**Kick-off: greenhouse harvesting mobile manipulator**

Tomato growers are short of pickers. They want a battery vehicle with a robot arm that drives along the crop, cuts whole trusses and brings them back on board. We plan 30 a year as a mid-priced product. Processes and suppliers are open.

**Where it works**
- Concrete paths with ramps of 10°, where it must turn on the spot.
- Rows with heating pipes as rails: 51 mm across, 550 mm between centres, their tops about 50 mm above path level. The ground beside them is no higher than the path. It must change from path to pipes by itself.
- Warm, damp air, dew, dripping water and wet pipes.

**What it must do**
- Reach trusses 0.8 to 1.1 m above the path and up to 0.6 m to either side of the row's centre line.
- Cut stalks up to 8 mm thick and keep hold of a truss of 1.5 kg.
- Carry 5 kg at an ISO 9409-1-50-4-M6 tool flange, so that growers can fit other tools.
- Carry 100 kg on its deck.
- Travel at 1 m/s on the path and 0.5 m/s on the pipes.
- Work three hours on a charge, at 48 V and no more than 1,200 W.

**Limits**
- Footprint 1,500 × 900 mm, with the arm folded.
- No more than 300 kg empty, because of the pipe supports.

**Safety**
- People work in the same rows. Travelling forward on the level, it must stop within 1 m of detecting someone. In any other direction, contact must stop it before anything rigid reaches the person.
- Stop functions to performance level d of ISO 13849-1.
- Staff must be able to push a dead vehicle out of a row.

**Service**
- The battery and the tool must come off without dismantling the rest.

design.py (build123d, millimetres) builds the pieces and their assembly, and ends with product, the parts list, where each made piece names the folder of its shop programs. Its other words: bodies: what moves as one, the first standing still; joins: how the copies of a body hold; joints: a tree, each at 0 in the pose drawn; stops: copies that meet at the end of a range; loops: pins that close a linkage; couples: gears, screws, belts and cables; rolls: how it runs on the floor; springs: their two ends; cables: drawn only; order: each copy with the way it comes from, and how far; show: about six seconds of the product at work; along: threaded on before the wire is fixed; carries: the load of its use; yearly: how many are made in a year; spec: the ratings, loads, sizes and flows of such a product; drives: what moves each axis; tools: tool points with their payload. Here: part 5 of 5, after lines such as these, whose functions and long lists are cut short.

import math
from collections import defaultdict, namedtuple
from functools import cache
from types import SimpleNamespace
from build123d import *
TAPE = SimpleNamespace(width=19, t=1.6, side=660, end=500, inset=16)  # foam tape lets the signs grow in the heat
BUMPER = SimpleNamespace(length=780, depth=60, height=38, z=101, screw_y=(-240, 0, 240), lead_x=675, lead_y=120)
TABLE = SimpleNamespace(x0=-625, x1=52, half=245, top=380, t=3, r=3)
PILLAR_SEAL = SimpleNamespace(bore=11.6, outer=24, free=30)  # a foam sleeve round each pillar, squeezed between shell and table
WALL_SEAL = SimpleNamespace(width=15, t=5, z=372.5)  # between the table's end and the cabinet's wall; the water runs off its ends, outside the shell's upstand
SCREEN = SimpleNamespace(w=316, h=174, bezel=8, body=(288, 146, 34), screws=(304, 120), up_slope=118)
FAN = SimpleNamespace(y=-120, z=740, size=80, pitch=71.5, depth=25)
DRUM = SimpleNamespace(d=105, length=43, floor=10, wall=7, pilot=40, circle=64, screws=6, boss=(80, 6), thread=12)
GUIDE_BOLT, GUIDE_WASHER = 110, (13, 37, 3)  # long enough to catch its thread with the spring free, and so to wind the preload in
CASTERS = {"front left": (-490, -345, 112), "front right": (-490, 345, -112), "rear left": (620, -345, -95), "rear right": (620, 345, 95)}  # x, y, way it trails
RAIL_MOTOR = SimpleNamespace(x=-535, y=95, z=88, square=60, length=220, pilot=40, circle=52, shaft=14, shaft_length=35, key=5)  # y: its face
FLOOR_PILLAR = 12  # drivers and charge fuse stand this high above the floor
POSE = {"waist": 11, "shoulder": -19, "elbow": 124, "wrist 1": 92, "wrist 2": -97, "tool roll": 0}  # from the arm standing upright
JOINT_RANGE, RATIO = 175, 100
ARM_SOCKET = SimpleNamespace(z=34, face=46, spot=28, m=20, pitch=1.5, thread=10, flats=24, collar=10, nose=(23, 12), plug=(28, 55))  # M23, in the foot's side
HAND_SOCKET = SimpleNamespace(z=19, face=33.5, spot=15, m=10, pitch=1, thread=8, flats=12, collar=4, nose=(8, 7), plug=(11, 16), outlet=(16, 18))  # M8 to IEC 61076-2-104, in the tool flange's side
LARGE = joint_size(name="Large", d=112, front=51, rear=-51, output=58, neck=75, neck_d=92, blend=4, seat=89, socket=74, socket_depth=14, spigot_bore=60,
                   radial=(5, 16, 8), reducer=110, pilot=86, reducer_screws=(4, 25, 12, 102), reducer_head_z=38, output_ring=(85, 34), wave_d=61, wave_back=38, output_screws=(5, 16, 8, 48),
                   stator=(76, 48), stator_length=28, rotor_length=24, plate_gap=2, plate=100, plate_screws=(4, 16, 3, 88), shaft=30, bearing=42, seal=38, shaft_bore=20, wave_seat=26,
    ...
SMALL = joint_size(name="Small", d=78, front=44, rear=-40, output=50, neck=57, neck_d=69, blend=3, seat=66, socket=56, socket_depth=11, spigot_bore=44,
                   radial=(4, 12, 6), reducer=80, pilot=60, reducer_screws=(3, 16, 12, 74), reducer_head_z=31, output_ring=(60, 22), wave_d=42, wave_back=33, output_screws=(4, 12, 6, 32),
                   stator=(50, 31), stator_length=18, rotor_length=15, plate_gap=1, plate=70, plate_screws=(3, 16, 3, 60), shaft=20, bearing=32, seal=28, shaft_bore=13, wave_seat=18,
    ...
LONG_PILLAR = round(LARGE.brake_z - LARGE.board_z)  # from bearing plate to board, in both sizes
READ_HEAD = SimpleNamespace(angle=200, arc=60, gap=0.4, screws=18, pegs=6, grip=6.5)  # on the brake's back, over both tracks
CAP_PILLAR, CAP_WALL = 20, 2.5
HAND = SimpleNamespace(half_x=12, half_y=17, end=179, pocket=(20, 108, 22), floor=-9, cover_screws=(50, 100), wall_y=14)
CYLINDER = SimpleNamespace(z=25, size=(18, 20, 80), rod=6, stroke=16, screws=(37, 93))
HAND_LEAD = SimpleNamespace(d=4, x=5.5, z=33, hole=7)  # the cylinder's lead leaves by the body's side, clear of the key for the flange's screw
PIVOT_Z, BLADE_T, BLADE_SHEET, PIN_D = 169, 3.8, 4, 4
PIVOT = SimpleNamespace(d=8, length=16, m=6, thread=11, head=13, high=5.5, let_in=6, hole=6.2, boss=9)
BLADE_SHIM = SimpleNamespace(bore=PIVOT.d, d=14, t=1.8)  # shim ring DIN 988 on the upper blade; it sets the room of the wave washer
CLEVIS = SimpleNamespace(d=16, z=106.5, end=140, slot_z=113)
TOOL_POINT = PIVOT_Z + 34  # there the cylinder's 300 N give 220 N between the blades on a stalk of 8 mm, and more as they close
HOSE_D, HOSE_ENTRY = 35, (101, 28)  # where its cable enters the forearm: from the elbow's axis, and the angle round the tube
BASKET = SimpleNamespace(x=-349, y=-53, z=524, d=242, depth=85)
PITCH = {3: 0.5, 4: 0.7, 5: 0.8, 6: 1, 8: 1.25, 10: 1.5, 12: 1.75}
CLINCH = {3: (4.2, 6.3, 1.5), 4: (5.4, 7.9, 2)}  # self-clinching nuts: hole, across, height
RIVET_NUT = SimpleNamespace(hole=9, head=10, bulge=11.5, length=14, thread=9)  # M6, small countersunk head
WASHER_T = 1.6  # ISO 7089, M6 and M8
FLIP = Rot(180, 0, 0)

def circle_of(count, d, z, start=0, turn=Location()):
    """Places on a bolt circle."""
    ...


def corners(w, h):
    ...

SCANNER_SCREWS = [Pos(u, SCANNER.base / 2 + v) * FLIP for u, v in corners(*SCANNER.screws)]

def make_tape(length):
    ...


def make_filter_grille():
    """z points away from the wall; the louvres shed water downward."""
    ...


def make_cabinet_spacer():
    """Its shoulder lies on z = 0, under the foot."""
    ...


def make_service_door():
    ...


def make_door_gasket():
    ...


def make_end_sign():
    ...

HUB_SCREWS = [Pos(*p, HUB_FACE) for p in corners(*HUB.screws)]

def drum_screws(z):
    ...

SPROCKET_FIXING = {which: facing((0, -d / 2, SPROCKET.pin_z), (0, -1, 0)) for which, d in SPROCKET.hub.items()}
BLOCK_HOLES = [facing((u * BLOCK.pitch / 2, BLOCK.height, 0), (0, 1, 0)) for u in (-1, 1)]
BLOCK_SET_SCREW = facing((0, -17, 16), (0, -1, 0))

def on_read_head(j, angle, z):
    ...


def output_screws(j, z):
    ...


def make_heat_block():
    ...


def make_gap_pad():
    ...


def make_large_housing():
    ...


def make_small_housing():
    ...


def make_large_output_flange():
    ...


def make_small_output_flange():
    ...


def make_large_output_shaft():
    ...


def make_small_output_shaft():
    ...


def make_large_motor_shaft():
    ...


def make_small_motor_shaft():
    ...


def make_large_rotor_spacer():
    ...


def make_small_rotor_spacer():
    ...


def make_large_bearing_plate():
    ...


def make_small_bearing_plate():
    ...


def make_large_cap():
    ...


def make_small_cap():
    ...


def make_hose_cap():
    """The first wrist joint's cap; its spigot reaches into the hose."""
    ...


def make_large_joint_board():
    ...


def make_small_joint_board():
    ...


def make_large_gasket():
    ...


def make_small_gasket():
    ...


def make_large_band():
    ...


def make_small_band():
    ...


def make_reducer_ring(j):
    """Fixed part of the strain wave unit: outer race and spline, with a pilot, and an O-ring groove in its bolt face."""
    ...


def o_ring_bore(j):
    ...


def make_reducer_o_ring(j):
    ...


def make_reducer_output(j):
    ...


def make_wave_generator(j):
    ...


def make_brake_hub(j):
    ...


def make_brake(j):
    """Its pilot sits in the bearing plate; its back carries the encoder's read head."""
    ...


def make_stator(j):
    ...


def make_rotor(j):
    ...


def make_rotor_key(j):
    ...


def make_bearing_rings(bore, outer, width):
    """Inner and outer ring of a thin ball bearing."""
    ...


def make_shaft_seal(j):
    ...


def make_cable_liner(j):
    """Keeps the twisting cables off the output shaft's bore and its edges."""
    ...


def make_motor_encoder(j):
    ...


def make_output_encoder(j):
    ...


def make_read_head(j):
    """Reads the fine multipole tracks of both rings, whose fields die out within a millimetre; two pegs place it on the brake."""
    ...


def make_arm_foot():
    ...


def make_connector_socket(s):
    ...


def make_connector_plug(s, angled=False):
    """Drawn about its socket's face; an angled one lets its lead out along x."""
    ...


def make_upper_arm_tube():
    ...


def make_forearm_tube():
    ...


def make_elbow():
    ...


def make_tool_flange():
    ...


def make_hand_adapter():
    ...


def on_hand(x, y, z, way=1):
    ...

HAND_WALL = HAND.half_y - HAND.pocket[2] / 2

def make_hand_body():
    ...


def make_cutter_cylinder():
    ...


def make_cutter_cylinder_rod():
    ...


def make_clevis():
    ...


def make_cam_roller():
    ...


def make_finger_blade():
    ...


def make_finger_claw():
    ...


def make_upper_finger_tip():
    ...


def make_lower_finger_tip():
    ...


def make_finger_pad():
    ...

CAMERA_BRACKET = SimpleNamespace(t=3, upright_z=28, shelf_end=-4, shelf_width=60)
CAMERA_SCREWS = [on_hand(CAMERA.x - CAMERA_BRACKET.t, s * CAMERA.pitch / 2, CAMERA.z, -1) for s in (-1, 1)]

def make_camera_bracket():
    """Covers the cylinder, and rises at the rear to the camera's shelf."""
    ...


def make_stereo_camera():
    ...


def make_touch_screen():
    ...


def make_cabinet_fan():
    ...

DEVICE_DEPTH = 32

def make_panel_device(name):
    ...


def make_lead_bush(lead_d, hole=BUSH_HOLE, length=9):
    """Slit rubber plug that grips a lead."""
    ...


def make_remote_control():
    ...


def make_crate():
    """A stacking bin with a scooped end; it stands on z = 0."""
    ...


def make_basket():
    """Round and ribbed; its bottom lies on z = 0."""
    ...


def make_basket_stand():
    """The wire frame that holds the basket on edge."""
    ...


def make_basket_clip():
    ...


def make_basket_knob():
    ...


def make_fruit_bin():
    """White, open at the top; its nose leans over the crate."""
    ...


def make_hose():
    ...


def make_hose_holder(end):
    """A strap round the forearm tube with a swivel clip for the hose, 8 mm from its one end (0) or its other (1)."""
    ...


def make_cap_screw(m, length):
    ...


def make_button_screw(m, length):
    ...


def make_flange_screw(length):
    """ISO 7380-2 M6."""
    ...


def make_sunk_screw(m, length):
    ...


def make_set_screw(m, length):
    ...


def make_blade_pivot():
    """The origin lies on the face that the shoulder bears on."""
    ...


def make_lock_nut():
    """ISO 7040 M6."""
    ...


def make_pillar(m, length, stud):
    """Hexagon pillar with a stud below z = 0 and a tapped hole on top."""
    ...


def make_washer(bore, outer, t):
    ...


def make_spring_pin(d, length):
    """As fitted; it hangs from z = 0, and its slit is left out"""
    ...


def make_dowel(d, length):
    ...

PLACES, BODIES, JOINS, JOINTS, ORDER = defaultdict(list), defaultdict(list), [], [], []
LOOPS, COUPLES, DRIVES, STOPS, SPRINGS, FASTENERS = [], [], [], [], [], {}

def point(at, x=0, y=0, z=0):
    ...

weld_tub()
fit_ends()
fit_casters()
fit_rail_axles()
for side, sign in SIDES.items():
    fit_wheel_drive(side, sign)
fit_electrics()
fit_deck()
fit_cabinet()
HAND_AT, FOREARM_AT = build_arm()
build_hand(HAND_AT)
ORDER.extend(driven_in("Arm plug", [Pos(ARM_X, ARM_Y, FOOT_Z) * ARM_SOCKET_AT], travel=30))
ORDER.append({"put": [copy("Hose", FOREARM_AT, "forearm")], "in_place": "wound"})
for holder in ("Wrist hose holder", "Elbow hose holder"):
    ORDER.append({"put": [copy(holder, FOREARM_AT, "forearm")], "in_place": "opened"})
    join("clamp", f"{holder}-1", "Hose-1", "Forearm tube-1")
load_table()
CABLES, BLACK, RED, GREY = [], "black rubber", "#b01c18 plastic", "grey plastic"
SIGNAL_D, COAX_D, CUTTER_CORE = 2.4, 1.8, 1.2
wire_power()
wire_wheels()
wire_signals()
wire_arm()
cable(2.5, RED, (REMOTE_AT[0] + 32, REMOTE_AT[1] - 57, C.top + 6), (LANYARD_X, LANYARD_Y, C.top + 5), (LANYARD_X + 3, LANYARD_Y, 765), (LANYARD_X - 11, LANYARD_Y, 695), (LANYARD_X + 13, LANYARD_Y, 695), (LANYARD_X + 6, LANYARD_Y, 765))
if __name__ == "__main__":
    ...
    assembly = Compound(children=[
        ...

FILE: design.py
        *[at * make_filter_grille() for at in PLACES["Filter grille"]],  # Filter grille
        *[at * make_door_gasket() for at in PLACES["Door gasket"]],  # Door gasket
        PLACES["Touch screen"][0] * make_touch_screen(),  # Touch screen-1
        PLACES["Mode switch"][0] * make_panel_device("Mode switch"),  # Mode switch-1
        PLACES["Reset button"][0] * make_panel_device("Reset button"),  # Reset button-1
        PLACES["Run lamp"][0] * make_panel_device("Run lamp"),  # Run lamp-1
        PLACES["Emergency stop button"][0] * make_panel_device("Emergency stop button"),  # Emergency stop button-1
        PLACES["Beacon"][0] * make_panel_device("Beacon"),  # Beacon-1
        PLACES["Cabinet fan"][0] * make_cabinet_fan(),  # Cabinet fan-1
        *[at * make_tape(TAPE.end) for at in PLACES["End tape"]],  # End tape
        PLACES["End sign"][0] * make_end_sign(),  # End sign-1
        *[at * make_cabinet_spacer() for at in PLACES["Cabinet spacer"]],  # Cabinet spacer
        *[at * make_flange_screw(25) for at in PLACES["Flange screw M6x25"]],  # Flange screw M6x25
        *[at * make_service_door() for at in PLACES["Service door"]],  # Service door
        PLACES["Arm foot"][0] * make_arm_foot(),  # Arm foot-1
        PLACES["Arm connector"][0] * make_connector_socket(ARM_SOCKET),  # Arm connector-1
        PLACES["Arm plug"][0] * make_connector_plug(ARM_SOCKET),  # Arm plug-1
        *[at * make_large_housing() for at in PLACES["Large housing"]],  # Large housing
        *[at * make_shaft_seal(LARGE) for at in PLACES["Large shaft seal"]],  # Large shaft seal
        *[at * make_stator(LARGE) for at in PLACES["Large stator"]],  # Large stator
        *[at * make_large_bearing_plate() for at in PLACES["Large bearing plate"]],  # Large bearing plate
        *[at * make_bearing_rings(LARGE.shaft, LARGE.bearing, LARGE.bearing_w)[1] for at in PLACES["Large bearing outer ring"]],  # Large bearing outer ring
        *[at * make_bearing_rings(LARGE.shaft, LARGE.bearing, LARGE.bearing_w)[0] for at in PLACES["Large bearing inner ring"]],  # Large bearing inner ring
        *[at * make_bearing_rings(*LARGE.inner_bearing, 4)[1] for at in PLACES["Large quill bearing outer ring"]],  # Large quill bearing outer ring
        *[at * make_bearing_rings(*LARGE.inner_bearing, 4)[0] for at in PLACES["Large quill bearing inner ring"]],  # Large quill bearing inner ring
        *[at * make_large_motor_shaft() for at in PLACES["Large motor shaft"]],  # Large motor shaft
        *[at * make_rotor_key(LARGE) for at in PLACES["Large rotor key"]],  # Large rotor key
        *[at * make_rotor(LARGE) for at in PLACES["Large rotor"]],  # Large rotor
        *[at * make_large_rotor_spacer() for at in PLACES["Large rotor spacer"]],  # Large rotor spacer
        *[at * make_brake_hub(LARGE) for at in PLACES["Large brake hub"]],  # Large brake hub
        *[at * make_wave_generator(LARGE) for at in PLACES["Large wave generator"]],  # Large wave generator
        *[at * make_motor_encoder(LARGE) for at in PLACES["Large motor encoder ring"]],  # Large motor encoder ring
        *[at * make_reducer_ring(LARGE) for at in PLACES["Large reducer"]],  # Large reducer
        *[at * make_reducer_o_ring(LARGE) for at in PLACES["Large O-ring"]],  # Large O-ring
        *[at * make_reducer_output(LARGE) for at in PLACES["Large reducer output"]],  # Large reducer output
        *[at * make_large_output_flange() for at in PLACES["Large output flange"]],  # Large output flange
        *[at * make_large_output_shaft() for at in PLACES["Large output shaft"]],  # Large output shaft
        *[at * make_cable_liner(LARGE) for at in PLACES["Large cable liner"]],  # Large cable liner
        *[at * make_output_encoder(LARGE) for at in PLACES["Large output encoder ring"]],  # Large output encoder ring
        *[at * make_brake(LARGE) for at in PLACES["Large brake"]],  # Large brake
        *[at * make_pillar(3, CAP_PILLAR, 6) for at in PLACES["Cap pillar"]],  # Cap pillar
        *[at * make_heat_block() for at in PLACES["Heat block"]],  # Heat block
        *[at * make_gap_pad() for at in PLACES["Gap pad"]],  # Gap pad
        *[at * make_read_head(LARGE) for at in PLACES["Large read head"]],  # Large read head
        *[at * make_large_joint_board() for at in PLACES["Large joint board"]],  # Large joint board
        *[at * make_large_gasket() for at in PLACES["Large gasket"]],  # Large gasket
        *[at * make_large_cap() for at in PLACES["Large cap"]],  # Large cap
        *[at * make_large_band() for at in PLACES["Large band"]],  # Large band
        PLACES["Upper arm tube"][0] * make_upper_arm_tube(),  # Upper arm tube-1
        PLACES["Elbow"][0] * make_elbow(),  # Elbow-1
        PLACES["Forearm tube"][0] * make_forearm_tube(),  # Forearm tube-1
        PLACES["Small orange band"][0] * make_small_band(),  # Small orange band-1
        *[at * make_lead_bush(HAND_LEAD.d, HAND_LEAD.hole, HAND_WALL) for at in PLACES["Lead bush"]],  # Lead bush
        *[at * make_lead_bush(COAX_D) for at in PLACES["Coax bush"]],  # Coax bush
        *[at * make_small_housing() for at in PLACES["Small housing"]],  # Small housing
        *[at * make_shaft_seal(SMALL) for at in PLACES["Small shaft seal"]],  # Small shaft seal
        *[at * make_stator(SMALL) for at in PLACES["Small stator"]],  # Small stator
        *[at * make_small_bearing_plate() for at in PLACES["Small bearing plate"]],  # Small bearing plate
        *[at * make_bearing_rings(SMALL.shaft, SMALL.bearing, SMALL.bearing_w)[1] for at in PLACES["Small bearing outer ring"]],  # Small bearing outer ring
        *[at * make_bearing_rings(SMALL.shaft, SMALL.bearing, SMALL.bearing_w)[0] for at in PLACES["Small bearing inner ring"]],  # Small bearing inner ring
        *[at * make_bearing_rings(*SMALL.inner_bearing, 4)[1] for at in PLACES["Small quill bearing outer ring"]],  # Small quill bearing outer ring
        *[at * make_bearing_rings(*SMALL.inner_bearing, 4)[0] for at in PLACES["Small quill bearing inner ring"]],  # Small quill bearing inner ring
        *[at * make_small_motor_shaft() for at in PLACES["Small motor shaft"]],  # Small motor shaft
        *[at * make_rotor_key(SMALL) for at in PLACES["Small rotor key"]],  # Small rotor key
        *[at * make_rotor(SMALL) for at in PLACES["Small rotor"]],  # Small rotor
        *[at * make_small_rotor_spacer() for at in PLACES["Small rotor spacer"]],  # Small rotor spacer
        *[at * make_brake_hub(SMALL) for at in PLACES["Small brake hub"]],  # Small brake hub
        *[at * make_wave_generator(SMALL) for at in PLACES["Small wave generator"]],  # Small wave generator
        *[at * make_motor_encoder(SMALL) for at in PLACES["Small motor encoder ring"]],  # Small motor encoder ring
        *[at * make_reducer_ring(SMALL) for at in PLACES["Small reducer"]],  # Small reducer
        *[at * make_reducer_o_ring(SMALL) for at in PLACES["Small O-ring"]],  # Small O-ring
        *[at * make_reducer_output(SMALL) for at in PLACES["Small reducer output"]],  # Small reducer output
        *[at * make_small_output_flange() for at in PLACES["Small output flange"]],  # Small output flange
        *[at * make_small_output_shaft() for at in PLACES["Small output shaft"]],  # Small output shaft
        *[at * make_cable_liner(SMALL) for at in PLACES["Small cable liner"]],  # Small cable liner
        *[at * make_output_encoder(SMALL) for at in PLACES["Small output encoder ring"]],  # Small output encoder ring
        *[at * make_brake(SMALL) for at in PLACES["Small brake"]],  # Small brake
        *[at * make_pillar(3, LONG_PILLAR, 6) for at in PLACES["Long pillar"]],  # Long pillar
        *[at * make_read_head(SMALL) for at in PLACES["Small read head"]],  # Small read head
        *[at * make_small_joint_board() for at in PLACES["Small joint board"]],  # Small joint board
        *[at * make_hose_cap() for at in PLACES["Hose cap"]],  # Hose cap
        *[at * make_small_gasket() for at in PLACES["Small gasket"]],  # Small gasket
        *[at * make_small_cap() for at in PLACES["Small cap"]],  # Small cap
        *[at * make_small_band() for at in PLACES["Small band"]],  # Small band
        PLACES["Tool flange"][0] * make_tool_flange(),  # Tool flange-1
        PLACES["Cutter cylinder"][0] * make_cutter_cylinder(),  # Cutter cylinder-1
        PLACES["Cutter cylinder rod"][0] * make_cutter_cylinder_rod(),  # Cutter cylinder rod-1
        PLACES["Clevis"][0] * make_clevis(),  # Clevis-1
        PLACES["Hand body"][0] * make_hand_body(),  # Hand body-1
        PLACES["Hand adapter"][0] * make_hand_adapter(),  # Hand adapter-1
        PLACES["Hand connector"][0] * make_connector_socket(HAND_SOCKET),  # Hand connector-1
        PLACES["Hand plug"][0] * make_connector_plug(HAND_SOCKET, angled=True),  # Hand plug-1
        *[at * make_finger_blade() for at in PLACES["Finger blade"]],  # Finger blade
        PLACES["Lower finger tip"][0] * make_lower_finger_tip(),  # Lower finger tip-1
        *[at * make_finger_pad() for at in PLACES["Finger pad"]],  # Finger pad
        *[at * make_finger_claw() for at in PLACES["Finger claw"]],  # Finger claw
        PLACES["Upper finger tip"][0] * make_upper_finger_tip(),  # Upper finger tip-1
        *[at * make_cam_roller() for at in PLACES["Cam roller"]],  # Cam roller
        *[at * make_washer(8.4, 16, WASHER_T) for at in PLACES["Washer M8"]],  # Washer M8
        PLACES["Blade shim"][0] * make_washer(BLADE_SHIM.bore, BLADE_SHIM.d, BLADE_SHIM.t),  # Blade shim-1
        PLACES["Wave washer"][0] * make_washer(8.4, 16, 0.5),  # Wave washer-1
        PLACES["Lock nut M6"][0] * make_lock_nut(),  # Lock nut M6-1
        PLACES["Blade pivot"][0] * make_blade_pivot(),  # Blade pivot-1
        PLACES["Clevis pin"][0] * make_dowel(PIN_D, 14),  # Clevis pin-1
        PLACES["Flange dowel"][0] * make_dowel(6, 14),  # Flange dowel-1
        PLACES["Camera bracket"][0] * make_camera_bracket(),  # Camera bracket-1
        PLACES["Stereo camera"][0] * make_stereo_camera(),  # Stereo camera-1
        PLACES["Hose"][0] * make_hose(),  # Hose-1
        PLACES["Wrist hose holder"][0] * make_hose_holder(0),  # Wrist hose holder-1
        PLACES["Elbow hose holder"][0] * make_hose_holder(1),  # Elbow hose holder-1
        PLACES["Crate"][0] * make_crate(),  # Crate-1
        PLACES["Basket stand"][0] * make_basket_stand(),  # Basket stand-1
        PLACES["Basket clip"][0] * make_basket_clip(),  # Basket clip-1

        PLACES["Basket knob"][0] * make_basket_knob(),  # Basket knob-1
        PLACES["Basket"][0] * make_basket(),  # Basket-1
        PLACES["Remote control"][0] * make_remote_control(),  # Remote control-1
        PLACES["Fruit bin"][0] * make_fruit_bin(),  # Fruit bin-1
        *[at * make_button_screw(3, 6) for at in PLACES["Button screw M3x6"]],  # Button screw M3x6
        *[at * make_button_screw(3, 8) for at in PLACES["Button screw M3x8"]],  # Button screw M3x8
        *[at * make_button_screw(4, 10) for at in PLACES["Button screw M4x10"]],  # Button screw M4x10
        *[at * make_button_screw(4, 6) for at in PLACES["Button screw M4x6"]],  # Button screw M4x6
        *[at * make_button_screw(4, 8) for at in PLACES["Button screw M4x8"]],  # Button screw M4x8
        *[at * make_button_screw(6, 12) for at in PLACES["Button screw M6x12"]],  # Button screw M6x12
        *[at * make_cap_screw(10, 25) for at in PLACES["Cap screw M10x25, thread lock"]],  # Cap screw M10x25, thread lock
        *[at * make_cap_screw(3, 12) for at in PLACES["Cap screw M3x12, thread lock"]],  # Cap screw M3x12, thread lock
        *[at * make_cap_screw(3, 16) for at in PLACES["Cap screw M3x16, thread lock"]],  # Cap screw M3x16, thread lock
        *[at * make_cap_screw(3, 20) for at in PLACES["Cap screw M3x20, thread lock"]],  # Cap screw M3x20, thread lock
        *[at * make_cap_screw(3, 25) for at in PLACES["Cap screw M3x25, thread lock"]],  # Cap screw M3x25, thread lock
        *[at * make_cap_screw(3, 8) for at in PLACES["Cap screw M3x8, thread lock"]],  # Cap screw M3x8, thread lock
        *[at * make_cap_screw(4, 12) for at in PLACES["Cap screw M4x12, thread lock"]],  # Cap screw M4x12, thread lock
        *[at * make_cap_screw(4, 16) for at in PLACES["Cap screw M4x16, thread lock"]],  # Cap screw M4x16, thread lock
        *[at * make_cap_screw(4, 25) for at in PLACES["Cap screw M4x25, thread lock"]],  # Cap screw M4x25, thread lock
        *[at * make_cap_screw(4, 8) for at in PLACES["Cap screw M4x8, thread lock"]],  # Cap screw M4x8, thread lock
        *[at * make_cap_screw(5, 12) for at in PLACES["Cap screw M5x12, thread lock"]],  # Cap screw M5x12, thread lock
        *[at * make_cap_screw(5, 16) for at in PLACES["Cap screw M5x16, thread lock"]],  # Cap screw M5x16, thread lock
        *[at * make_cap_screw(6, 12) for at in PLACES["Cap screw M6x12, thread lock"]],  # Cap screw M6x12, thread lock
        *[at * make_cap_screw(6, 16) for at in PLACES["Cap screw M6x16, thread lock"]],  # Cap screw M6x16, thread lock
        *[at * make_cap_screw(6, 20) for at in PLACES["Cap screw M6x20, thread lock"]],  # Cap screw M6x20, thread lock
        *[at * make_cap_screw(6, 8) for at in PLACES["Cap screw M6x8, thread lock"]],  # Cap screw M6x8, thread lock
        *[at * make_cap_screw(8, 20) for at in PLACES["Cap screw M8x20, thread lock"]],  # Cap screw M8x20, thread lock
        *[at * make_cap_screw(8, 25) for at in PLACES["Cap screw M8x25, thread lock"]],  # Cap screw M8x25, thread lock
        *[at * make_cap_screw(8, 30) for at in PLACES["Cap screw M8x30, thread lock"]],  # Cap screw M8x30, thread lock
        *[at * make_set_screw(5, 6) for at in PLACES["Set screw M5x6, thread lock"]],  # Set screw M5x6, thread lock
        *[at * make_set_screw(6, 6) for at in PLACES["Set screw M6x6, thread lock"]],  # Set screw M6x6, thread lock
        *[at * make_spring_pin(3, 10) for at in PLACES["Spring pin 3x10"]],  # Spring pin 3x10
        *[at * make_spring_pin(4, 12) for at in PLACES["Spring pin 4x12"]],  # Spring pin 4x12
        *[at * make_spring_pin(4, 26) for at in PLACES["Spring pin 4x26"]],  # Spring pin 4x26
        *[at * make_spring_pin(5, 14) for at in PLACES["Spring pin 5x14"]],  # Spring pin 5x14
        *[at * make_spring_pin(6, 40) for at in PLACES["Spring pin 6x40"]],  # Spring pin 6x40
        *[at * make_spring_pin(8, 20) for at in PLACES["Spring pin 8x20"]],  # Spring pin 8x20
        *[at * make_spring_pin(8, 50) for at in PLACES["Spring pin 8x50"]],  # Spring pin 8x50
        *[at * make_sunk_screw(3, 16) for at in PLACES["Sunk screw M3x16, thread lock"]],  # Sunk screw M3x16, thread lock
        *[at * make_sunk_screw(4, 12) for at in PLACES["Sunk screw M4x12, thread lock"]],  # Sunk screw M4x12, thread lock
        *[at * make_sunk_screw(4, 20) for at in PLACES["Sunk screw M4x20, thread lock"]],  # Sunk screw M4x20, thread lock
        *[at * make_sunk_screw(5, 16) for at in PLACES["Sunk screw M5x16, thread lock"]],  # Sunk screw M5x16, thread lock
        *[at * make_sunk_screw(5, 30) for at in PLACES["Sunk screw M5x30, thread lock"]],  # Sunk screw M5x30, thread lock
    ])


# ================================================================ the product
ORANGE, ARM_ORANGE, BLUE, FRAME_BLUE = "#e2501c paint", "#f07818 paint", "#0d56ad paint", "#0b3f85 paint"
STEEL, SHEET, ALLOY, CASTING = "mild steel S235", "steel DC01", "aluminium 6061-T6", "aluminium A356"


def made(material, finish, *names, **more):
    return {name: {"folder": name.lower().replace(" ", "_"), "material": material, "finish": finish, **more} for name in names}


def bought(what, finish, grams, material="steel", **more):
    return {"bought": what, "finish": finish, "material": material, "grams": grams, **more}


def female(m, places, depth, pitch=None):
    return [{"male": False, "d": m, "pitch": pitch or PITCH[m], "from": point(at), "to": point(at, z=-depth)} for at in places]


def male(m, length, at=Location(), pitch=None):
    return [{**female(m, [at], length, pitch)[0], "male": True}]


def pillar(m, length, stud, grams):
    return bought(f"hexagon pillar M{m} x {length}, male-female", "zinc steel", grams, threads=male(m, stud) + female(m, [Pos(0, 0, length)], min(length - 2, 2.5 * m)))


def device(what, finish, grams=45):
    return bought(what + ", 22 mm panel mount", finish, grams, "plastic", threads=male(22, DEVICE_DEPTH, pitch=1))


def connector(name, s, what, socket_grams, plug_grams):
    (d, length), end = s.nose, Pos(0, 0, s.collar + s.nose[1])
    return {f"{name} connector": bought(what.format("socket"), "chrome", socket_grams, "brass", threads=male(s.m, s.thread, pitch=s.pitch) + male(d, length, end, 1)),
            f"{name} plug": bought(what.format("cable plug"), "black plastic", plug_grams, "brass", threads=female(d, [end], length - 1, 1))}


def joint_pieces(j, reducer_size, watts, brake_torque, bearing, quill_bearing, grams):
    n, unit = j.name, f"strain wave reducer size {reducer_size}, {RATIO}:1, high-torque hollow unit with sealed crossed-roller bearing, {j.reducer} across"
    motor, brake = f"frameless brushless motor {j.stator[0]} x {j.stator_length}, 48 V {watts} W", f"spring-applied brake 48 V, {brake_torque} N m"
    encoder = f"dual absolute encoder, 17 bit, multipole nonius rings {2 * j.tracks[0]} and {2 * j.tracks[2]} across with one read head, 12 V, SPI"
    return {**made(CASTING, ARM_ORANGE, f"{n} housing"), **made(ALLOY, "orange anodised aluminium", f"{n} output flange"), **made(ALLOY, "aluminium", f"{n} bearing plate", f"{n} rotor spacer"),
            **made("aluminium 7075-T6", "hard anodised aluminium", f"{n} motor shaft"), **made("stainless steel 304", "stainless steel", f"{n} output shaft"),
            **made("PA12", "#20222a plastic", f"{n} cap"), **made("FR4", "green", f"{n} joint board"), **made("foam", "black rubber", f"{n} gasket"), **made("rubber EPDM", "black rubber", f"{n} band"),
            f"{n} reducer": bought(unit, "steel", grams[0]), f"{n} wave generator": bought(unit, "steel", grams[2]),
            f"{n} reducer output": bought(unit, "steel", grams[1], threads=female(j.output_screws[0], output_screws(j, j.flange_z), j.flange_z - j.wave_back - 1.1)),
            f"{n} stator": bought(motor, "copper", grams[3]), f"{n} rotor": bought(motor, "blackened steel", grams[4]),
            f"{n} brake": bought(brake, "zinc steel", grams[5], threads=female(3, on_read_head(j, READ_HEAD.screws, j.brake_back), 6)), f"{n} brake hub": bought(brake, "steel", grams[6]),
            f"{n} rotor key": bought(f"parallel key DIN 6885 A {j.key[0]} x {j.key[0]} x {j.key[1]}", "steel", round(0.0074 * j.key[0] ** 2 * j.key[1], 1)),
            f"{n} bearing outer ring": bought(f"ball bearing {bearing}-2RS C3", "steel", 16), f"{n} bearing inner ring": bought(f"ball bearing {bearing}-2RS C3", "steel", 7),
            f"{n} quill bearing outer ring": bought(f"ball bearing {quill_bearing}-2RS", "steel", 2), f"{n} quill bearing inner ring": bought(f"ball bearing {quill_bearing}-2RS", "steel", 1),
            f"{n} shaft seal": bought(f"lip seal {j.shaft} x {j.seal} x {j.seal_w}", "black rubber", 3, "rubber NBR"), f"{n} O-ring": {"bought": f"ORING {o_ring_bore(j)}x1.5"},
            f"{n} cable liner": bought(f"nylon tube {j.quill[1]} x {j.quill[1] - 1}, cut to length", "white plastic", 2, "PA12"),
            **{f"{n} {part}": bought(encoder, "dark grey plastic", weight) for part, weight in (("motor encoder ring", 14), ("output encoder ring", 5), ("read head", 4))}}


HUB_MOTOR = "servo hub motor 48 V 500 W, 120 rpm, with planetary gearbox 10:1, encoder, 4 N m spring brake and polyurethane tyre 200 x 50, six-bolt face on its cover, IP65"
GEARMOTOR = "servo gearmotor 48 V 400 W 3000 rpm with encoder and 1.3 N m spring brake, planetary gearbox 10:1, IP65"
SWIVEL_CASTER, PILLOW_BLOCK, WIRE_BASKET = "swivel caster 100 mm, 150 kg", "pillow block ball bearing UCPA205", "wire stand for a picking basket"
ELECTRIC_CYLINDER = "electric servo cylinder 48 V 12 W, 300 N, 12 mm/s, stroke 16, with lead screw, encoder and CAN drive"
PIECES = {
    **made(STEEL, FRAME_BLUE, "Floor plate", "Left top rail", "Right top rail", "Side rail", "Cross rail", "Backplate rail", "Post", "Pedestal pad", "Battery stop", "Battery rest", "Caster pad", "Cable post"), **made("rubber EPDM", "black rubber", "Battery pad"),
    **made(STEEL, FRAME_BLUE, "Motor bracket", "Motor lug", "Spring seat", "Bearing pad", "Sprocket cover", "Left wheel housing", "Right wheel housing"), **made(SHEET, FRAME_BLUE, "Housing wall", "Roller cover", "Scanner niche"),
    **made(SHEET, BLUE, "End ledge", "Side ledge"), **made("foam", "black rubber", "Hatch gasket", "Door gasket", "Foot gasket"),
    **made(SHEET, BLUE, "Front skirt", "Rear skirt", "Side hatch"), **made(SHEET, "#0a2f70 paint", "Socket panel"), **made("ABS", "#e6e6ea plastic", "Side sign", "End sign"),
    **made("ABS", ORANGE, "Deck shell"), **made(SHEET, ORANGE, "Load table", "Arm table", "Table corner", "Cabinet hood", "Console", "Back wall", "Cabinet foot", "Door frame", "Service door"),
    **made("aluminium 5052-H32", "aluminium", "Backplate", "Backplate stay", "Camera bracket"), **made("FR4", "green", "Chassis board"), **made("PA12", "#20222a plastic", "Hose cap"),
    **made(STEEL, "zinc steel", "Battery strap", "Rail roller", "Rail drum"), **made(STEEL, "black paint", "Swing arm", "Pivot shaft", "Spring shelf"),
    **made("spring steel", "black paint", "Suspension spring"), **made("stainless steel 304", "stainless steel", "Rail axle", "Clevis", "Cabinet spacer"),
    **made(ALLOY, "aluminium", "Tool flange", "Hand adapter", "Bin peg", "Heat block"), **made(ALLOY, "hard anodised aluminium", "Hand body"), **made(ALLOY, "black anodised aluminium", "Pedestal", "Arm foot"),
    **made(ALLOY, ARM_ORANGE, "Upper arm tube", "Forearm tube"), **made(CASTING, ARM_ORANGE, "Elbow"),
    **joint_pieces(LARGE, 25, 500, 2, 6806, 6703, (760, 360, 190, 430, 150, 230, 25)), **joint_pieces(SMALL, 17, 120, 0.5, 6804, 6700, (330, 165, 75, 125, 40, 100, 15)),
    "Small orange band": {"folder": "small_band", "material": "rubber EPDM", "finish": "#f07818 plastic"},
    **made("stainless steel 420", "stainless steel", "Finger blade", "Cam roller"), **made("PA12", "#14606e plastic", "Upper finger tip", "Lower finger tip"), **made("rubber EPDM", "#14606e plastic", "Finger pad"),
    **made("stainless spring steel 301", "stainless steel", "Finger claw"),
    **made("PETG", "#e4e0de plastic", "Fruit bin"),
    "Wheel gearmotor": bought(HUB_MOTOR, "black paint", 2800, threads=female(8, HUB_SCREWS, 14)), "Drive wheel": bought(HUB_MOTOR, "#1c1c1c plastic", 2800, "aluminium", threads=female(6, drum_screws(-DRUM.boss[1]), DRUM.thread)),
    "Rail gearmotor": bought(GEARMOTOR, "black paint", 2800, threads=female(5, circle_of(4, RAIL_MOTOR.circle, 0, 45), 8)), "Rail gearmotor shaft": bought(GEARMOTOR, "steel", 85),
    "Axle sprocket": bought("stainless sprocket 06B-1, 17 teeth, bored 25 and cross-drilled 6", "stainless steel", 170), "Chain": bought("stainless roller chain 06B-1, 36 links", "stainless steel", 140),
    "Motor sprocket": bought("stainless sprocket 06B-1, 13 teeth, keyed bore 14", "stainless steel", 95, threads=female(5, [SPROCKET_FIXING["motor"]], 7)),
    "Washer M10": {"bought": "ISO7089 M10"}, "Guide washer": bought("large washer ISO 7093 M12", "zinc steel", 22),
    "Rim seal": bought("self-adhesive EPDM foam strip 10 x 5, 4400 long", "black rubber", 30, "foam"), "Seam seal": bought("EPDM T-profile 16 x 5, 476 long", "black rubber", 22, "rubber EPDM"),
    "Pedestal seal": bought("V-ring for a shaft of 120", "black rubber", 18, "rubber NBR"), "Wall seal": bought(f"self-adhesive EPDM foam strip {WALL_SEAL.width} x {WALL_SEAL.t}, {2 * TABLE.half} long", "black rubber", 5, "foam"),
    "Pillar seal": bought(f"closed-cell EPDM foam tube {PILLAR_SEAL.outer} x 12, cut {PILLAR_SEAL.free} long", "black rubber", 1.5, "foam"),
    "Flange screw M6x25": bought("button head screw with collar ISO 7380-2 M6 x 25", "zinc steel", 7, threads=male(6, 25)),
    "Housing grommet": bought("slit grommet 8 x 22 for 5 mm plate", "black rubber", 4, "rubber EPDM"), "Motor grommet": bought("slit grommet 8 x 22 for 6 mm plate", "black rubber", 4, "rubber EPDM"),
    "Filter grille": bought("louvred filter grille IP54 for 80 mm fans", "black plastic", 45, "ABS"), "Gap pad": bought("thermal gap pad 30 x 8 x 1.5, 3 W/mK", "grey rubber", 1, "rubber"),
    "Caster plate": bought(SWIVEL_CASTER, "blackened steel", 380), "Caster fork": bought(SWIVEL_CASTER, "blackened steel", 360), "Caster wheel": bought(SWIVEL_CASTER, "#dcdcd8 plastic", 260, "PA6"),
    "Pillow block": bought(PILLOW_BLOCK, "dark grey paint", 700, "cast iron", threads=female(10, BLOCK_HOLES, 15)),
    "Pillow block ring": bought(PILLOW_BLOCK, "steel", 110, threads=female(6, [BLOCK_SET_SCREW], 4.5)),
    "Blade pivot": bought("shoulder screw ISO 7379 8 x 16, M6", "stainless steel", 13, threads=male(PIVOT.m, PIVOT.thread)),
    "Blade shim": bought(f"shim ring DIN 988 {BLADE_SHIM.bore} x {BLADE_SHIM.d} x {BLADE_SHIM.t}", "stainless steel", 1.5),
    "Washer M6": {"bought": "ISO7089 M6"}, "Washer M8": {"bought": "ISO7089 M8"}, "Wave washer": {"bought": "DIN137 M8"}, "Lock nut M6": {"bought": "ISO7040 M6"},
    **{f"Clinch nut M{m}": {"bought": f"CLINCH M{m}"} for m in CLINCH},
    "Rivet nut": bought("blind rivet nut M6, small countersunk head", "zinc steel", 4, set=True, threads=female(6, [Pos(0, 0, RIVET_NUT.thread - RIVET_NUT.length)], RIVET_NUT.thread)),
    "Guide bolt": bought(f"hex bolt ISO 4017 M12 x {GUIDE_BOLT}, 8.8, with locking patch DIN 267-28", "zinc steel", 110, threads=male(12, GUIDE_BOLT)),
    "Flange dowel": {"bought": "ISO2338 6x14"}, "Clevis pin": bought("hardened dowel pin ISO 8734 4 x 14, martensitic stainless", "stainless steel", 1.4),
    "Short pillar": pillar(3, 10, 6, 2), "Long pillar": pillar(3, LONG_PILLAR, 6, 4.5), "Cap pillar": pillar(3, CAP_PILLAR, 6, 3.6), "Table pillar": pillar(6, 26, 12, 16), "Floor pillar": pillar(4, FLOOR_PILLAR, 6, 3.5),
    "Panel nut": bought("panel nut M22 x 1", "black plastic", 2, "plastic", threads=female(22, [Pos(0, 0, 5)], 5, 1)),
    "Cable gland": bought("cable gland M16 x 1.5 for 5 to 10 mm", "black plastic", 7, "PA6", threads=male(16, 8, pitch=1.5)),
    "Gland nut": bought("gland nut M16 x 1.5", "black plastic", 2, "PA6", threads=female(16, [Pos(0, 0, 5)], 5, 1.5)),
    "Floor grommet": bought("grommet 4 x 22 for 6 mm plate", "black rubber", 4, "rubber EPDM"), "Post grommet": bought("grommet 7 x 22 for 3 mm sheet", "black rubber", 3, "rubber EPDM"),
    "Lead bush": bought("slit cable grommet 4 x 7, 6 long", "black rubber", 1, "rubber EPDM"), "Coax bush": bought("slit cable grommet 2 x 10, 9 long", "black rubber", 1, "rubber EPDM"),
    **{name: bought(f"double-sided foam tape {TAPE.width} x {TAPE.t}, {length} long", "light grey plastic", 9, "foam") for name, length in (("Side tape", TAPE.side), ("End tape", TAPE.end))},
    "Bumper": bought("safety edge 60 x 38 on an aluminium rail, two channels", "#1a1a1a plastic", 1100, "aluminium", threads=female(5, [Pos(y, 0, 0) * FLIP for y in BUMPER.screw_y], 12)),
    "Battery": bought("lithium battery 48 V 50 Ah with BMS protection, thermistor and 60 A fuse, two carrying handles", "dark grey paint", 24000),
    "Charge fuse": bought("bolt-down fuse holder with cover, 58 V 15 A", "black plastic", 45, "plastic"),
    "Wheel driver": bought("servo driver 48 V 15 A, 40 A peak, CAN, STO, encoder output, brake output with release input", "black anodised aluminium", 550, "aluminium"),
    "Arm controller": bought("arm controller 48 V 15 A, 30 A peak, 24 V logic, STO, CAN, with brake chopper", "dark grey paint", 5500), "Computer": bought("fanless vision computer 12 V 60 W, with CAN and GMSL2 input", "black anodised aluminium", 1900, "aluminium"),
    "Mounting rail": bought("mounting rail EN 60715 35 x 7.5", "zinc steel", 110), "Breaker": bought("DC circuit breaker, 2 poles, 60 V 50 A", "light grey plastic", 250, "plastic"),
    **{name: bought("DC contactor, one pole, 48 V 80 A, with mirror contact, coil 24 V with varistor", "light grey plastic", 450, "plastic") for name in ("Contactor", "Second contactor")},
    "Precharge unit": bought("precharge module 48 V: relay, 10 ohm resistor and 0.5 s timer", "light grey plastic", 110, "plastic"),
    "Tilt sensor": bought("safety tilt sensor 24 V 1 W, PL d, with a two-channel output for each way of tilt", "black anodised aluminium", 120, "aluminium"),
    "Safety relay": bought("configurable safety relay 24 V, PL d: eight two-channel inputs, speed monitor for two encoders, four outputs, manual reset with feedback loop", "yellow plastic", 320, "plastic"),
    "Laser scanner": bought("safety laser scanner IEC 61496 type 3, protective field to 3 m, 70 ms, two OSSD outputs and Ethernet, 24 V 4 W, IP65", "yellow plastic", 670, "aluminium", threads=female(5, SCANNER_SCREWS, 10)),
    "Fuse block": bought("fuse block 58 V with a switched and an unswitched plus bar, a minus bar and seven blade fuses: 4 x 20 A, 3 x 5 A", "dark grey plastic", 170, "plastic"),
    "Converter 24 V": bought("DC converter 48 V to 24 V 120 W, remote on/off", "aluminium", 500, "aluminium"), "Converter 12 V": bought("DC converter 48 V to 12 V 120 W, remote on/off", "aluminium", 500, "aluminium"),
    "Touch screen": bought("touch screen 11.6 inch, 24 V 12 W", "#17171a plastic", 1500, "aluminium", threads=female(4, [Pos(*p) * FLIP for p in corners(*SCREEN.screws)], SCREEN.bezel - 1)),
    "Cabinet fan": bought("fan 80 x 25, 24 V 2 W", "black plastic", 90, "plastic", threads=female(4, [Pos(*p) * FLIP for p in corners(FAN.pitch, FAN.pitch)], FAN.depth)),
    "Sonar": device("ultrasonic sensor 0.1 to 3 m, 5 V", "black plastic"), "Key switch": device("key switch 24 V 3 A", "chrome"), "Power button": device("latching push button 60 V 1 A", "chrome"),
    "Charging socket": device("touch-proof charging socket with cap, 60 V 15 A", "black plastic"), "Isolator": device("battery isolator switch 60 V 63 A", "black plastic", 120), "Network socket": device("RJ45 socket", "black plastic"),
    "Rescue socket": device("touch-proof socket with cap for a portable 48 V pack, 60 V 5 A", "black plastic"),
    **connector("Arm", ARM_SOCKET, "hybrid {} M23, keyed, IP67, 60 V 30 A with three signal contacts and one coax", 60, 120),
    **connector("Hand", HAND_SOCKET, "round {} M8, keyed, IP67, four poles, 60 V 4 A", 8, 10),
    "Mode switch": device("selector switch 60 V 5 A, three positions, the third with spring return", "dark grey plastic"), "Reset button": device("push button 24 V 3 A", "#c0281e plastic"), "Run lamp": device("LED lamp 24 V 20 mA", "#7be03a plastic"),
    "Emergency stop button": device("emergency stop button, two break contacts, 24 V 3 A", "#b01c18 plastic", 70), "Beacon": device("LED beacon with the remote control's radio receiver and its two stop contacts, 24 V 2 W", "#d8d0c8 plastic", 90),
    "Remote control": bought("radio remote control, 50 m", "#202024 plastic", 280, "plastic"),
    "Cutter cylinder": bought(ELECTRIC_CYLINDER, "black anodised aluminium", 55, "aluminium", threads=female(3, [on_hand(HAND.floor, 0, z, -1) for z in CYLINDER.screws], 5.5)),
    "Cutter cylinder rod": bought(ELECTRIC_CYLINDER, "stainless steel", 6, threads=male(4, 6, Pos(0, 0, CLEVIS.z + 6))),
    "Stereo camera": bought("stereo depth camera, GMSL2 with power over coax, 12 V 3 W, MMCX socket", "aluminium", 72, "aluminium", threads=female(3, [at * Pos(0, 0, -CAMERA_BRACKET.t) for at in CAMERA_SCREWS], 6)),
    "Hose": bought(f"corrugated hose {HOSE_D} mm", "#d9d4cc plastic", 130, "TPE"),
    **{name: bought(f"hose holder with strap and swivel clip, {HOSE_D} mm", "#d9d4cc plastic", 6, "TPE") for name in ("Wrist hose holder", "Elbow hose holder")},
    "Crate": bought("stacking bin 295 x 175 x 58 with drain holes", "#1560bd plastic", 300, "PP"), "Basket": bought(f"round picking basket {BASKET.d} mm", "#9c3550 plastic", 420, "PP"),
    "Basket stand": bought(WIRE_BASKET, "black paint", 650), "Basket clip": bought(WIRE_BASKET, "#55565c plastic", 15, "PP"), "Basket knob": bought(WIRE_BASKET, "#dcdcd0 plastic", 25, "PP"),
    **FASTENERS,
}


def arm(*angles):
    return dict(zip(POSE, angles))


PARKED = arm(0, 0, 0, 0, 0, 0)
SHOW = [{"move": {"roll": -60, **{f"{name} swivel": -trails for name, (_, _, trails) in CASTERS.items()}, **PARKED}, "seconds": 0.4},
        {"move": {"roll": -300, **{f"{name} caster": 275 for name in CASTERS}, "front rail axle": -410, "cutter": CYLINDER.stroke, **PARKED}, "seconds": 1.4},
        {"move": arm(-107, 16, -40, -10, 181, 0), "seconds": 1.4},
        {"move": arm(-105, 38, -71, -19, 183, 25), "seconds": 0.7},
        {"move": {"cutter": 0}, "seconds": 1.4},
        {"move": arm(-97, -22, 32, 24, 235, 0), "seconds": 1.2},
        {"move": {"cutter": CYLINDER.stroke}, "seconds": 1.4}]

product = {
    "name": "Greenhouse tomato-picking mobile manipulator",
    "yearly": 30,
    "pieces": PIECES, "bodies": dict(BODIES), "joins": JOINS, "joints": JOINTS, "loops": LOOPS, "couples": COUPLES, "stops": STOPS, "springs": SPRINGS, "drives": DRIVES,
    "tools": [{"on": "Tool flange-1", "at": point(HAND_AT), "payload_kg": 5}, {"on": "Hand body-1", "at": point(HAND_AT, z=TOOL_POINT), "payload_kg": 1.5}],
    "rolls": {"along": [1, 0, 0], "wheels": [["left wheel", "Drive wheel-1"], ["right wheel", "Drive wheel-2"]]},
    "cables": CABLES, "order": ORDER, "show": SHOW,
    "carries": [{"on": ["Load table-1", "Arm table-1"], "newtons": 1000}],
    "spec": {"size": [1500, 900, None], "grams": 245000, "volts": 48, "watts": 1200, "run_hours": 3, "mates": [["Tool flange-1", "PCD 50"]]},
}
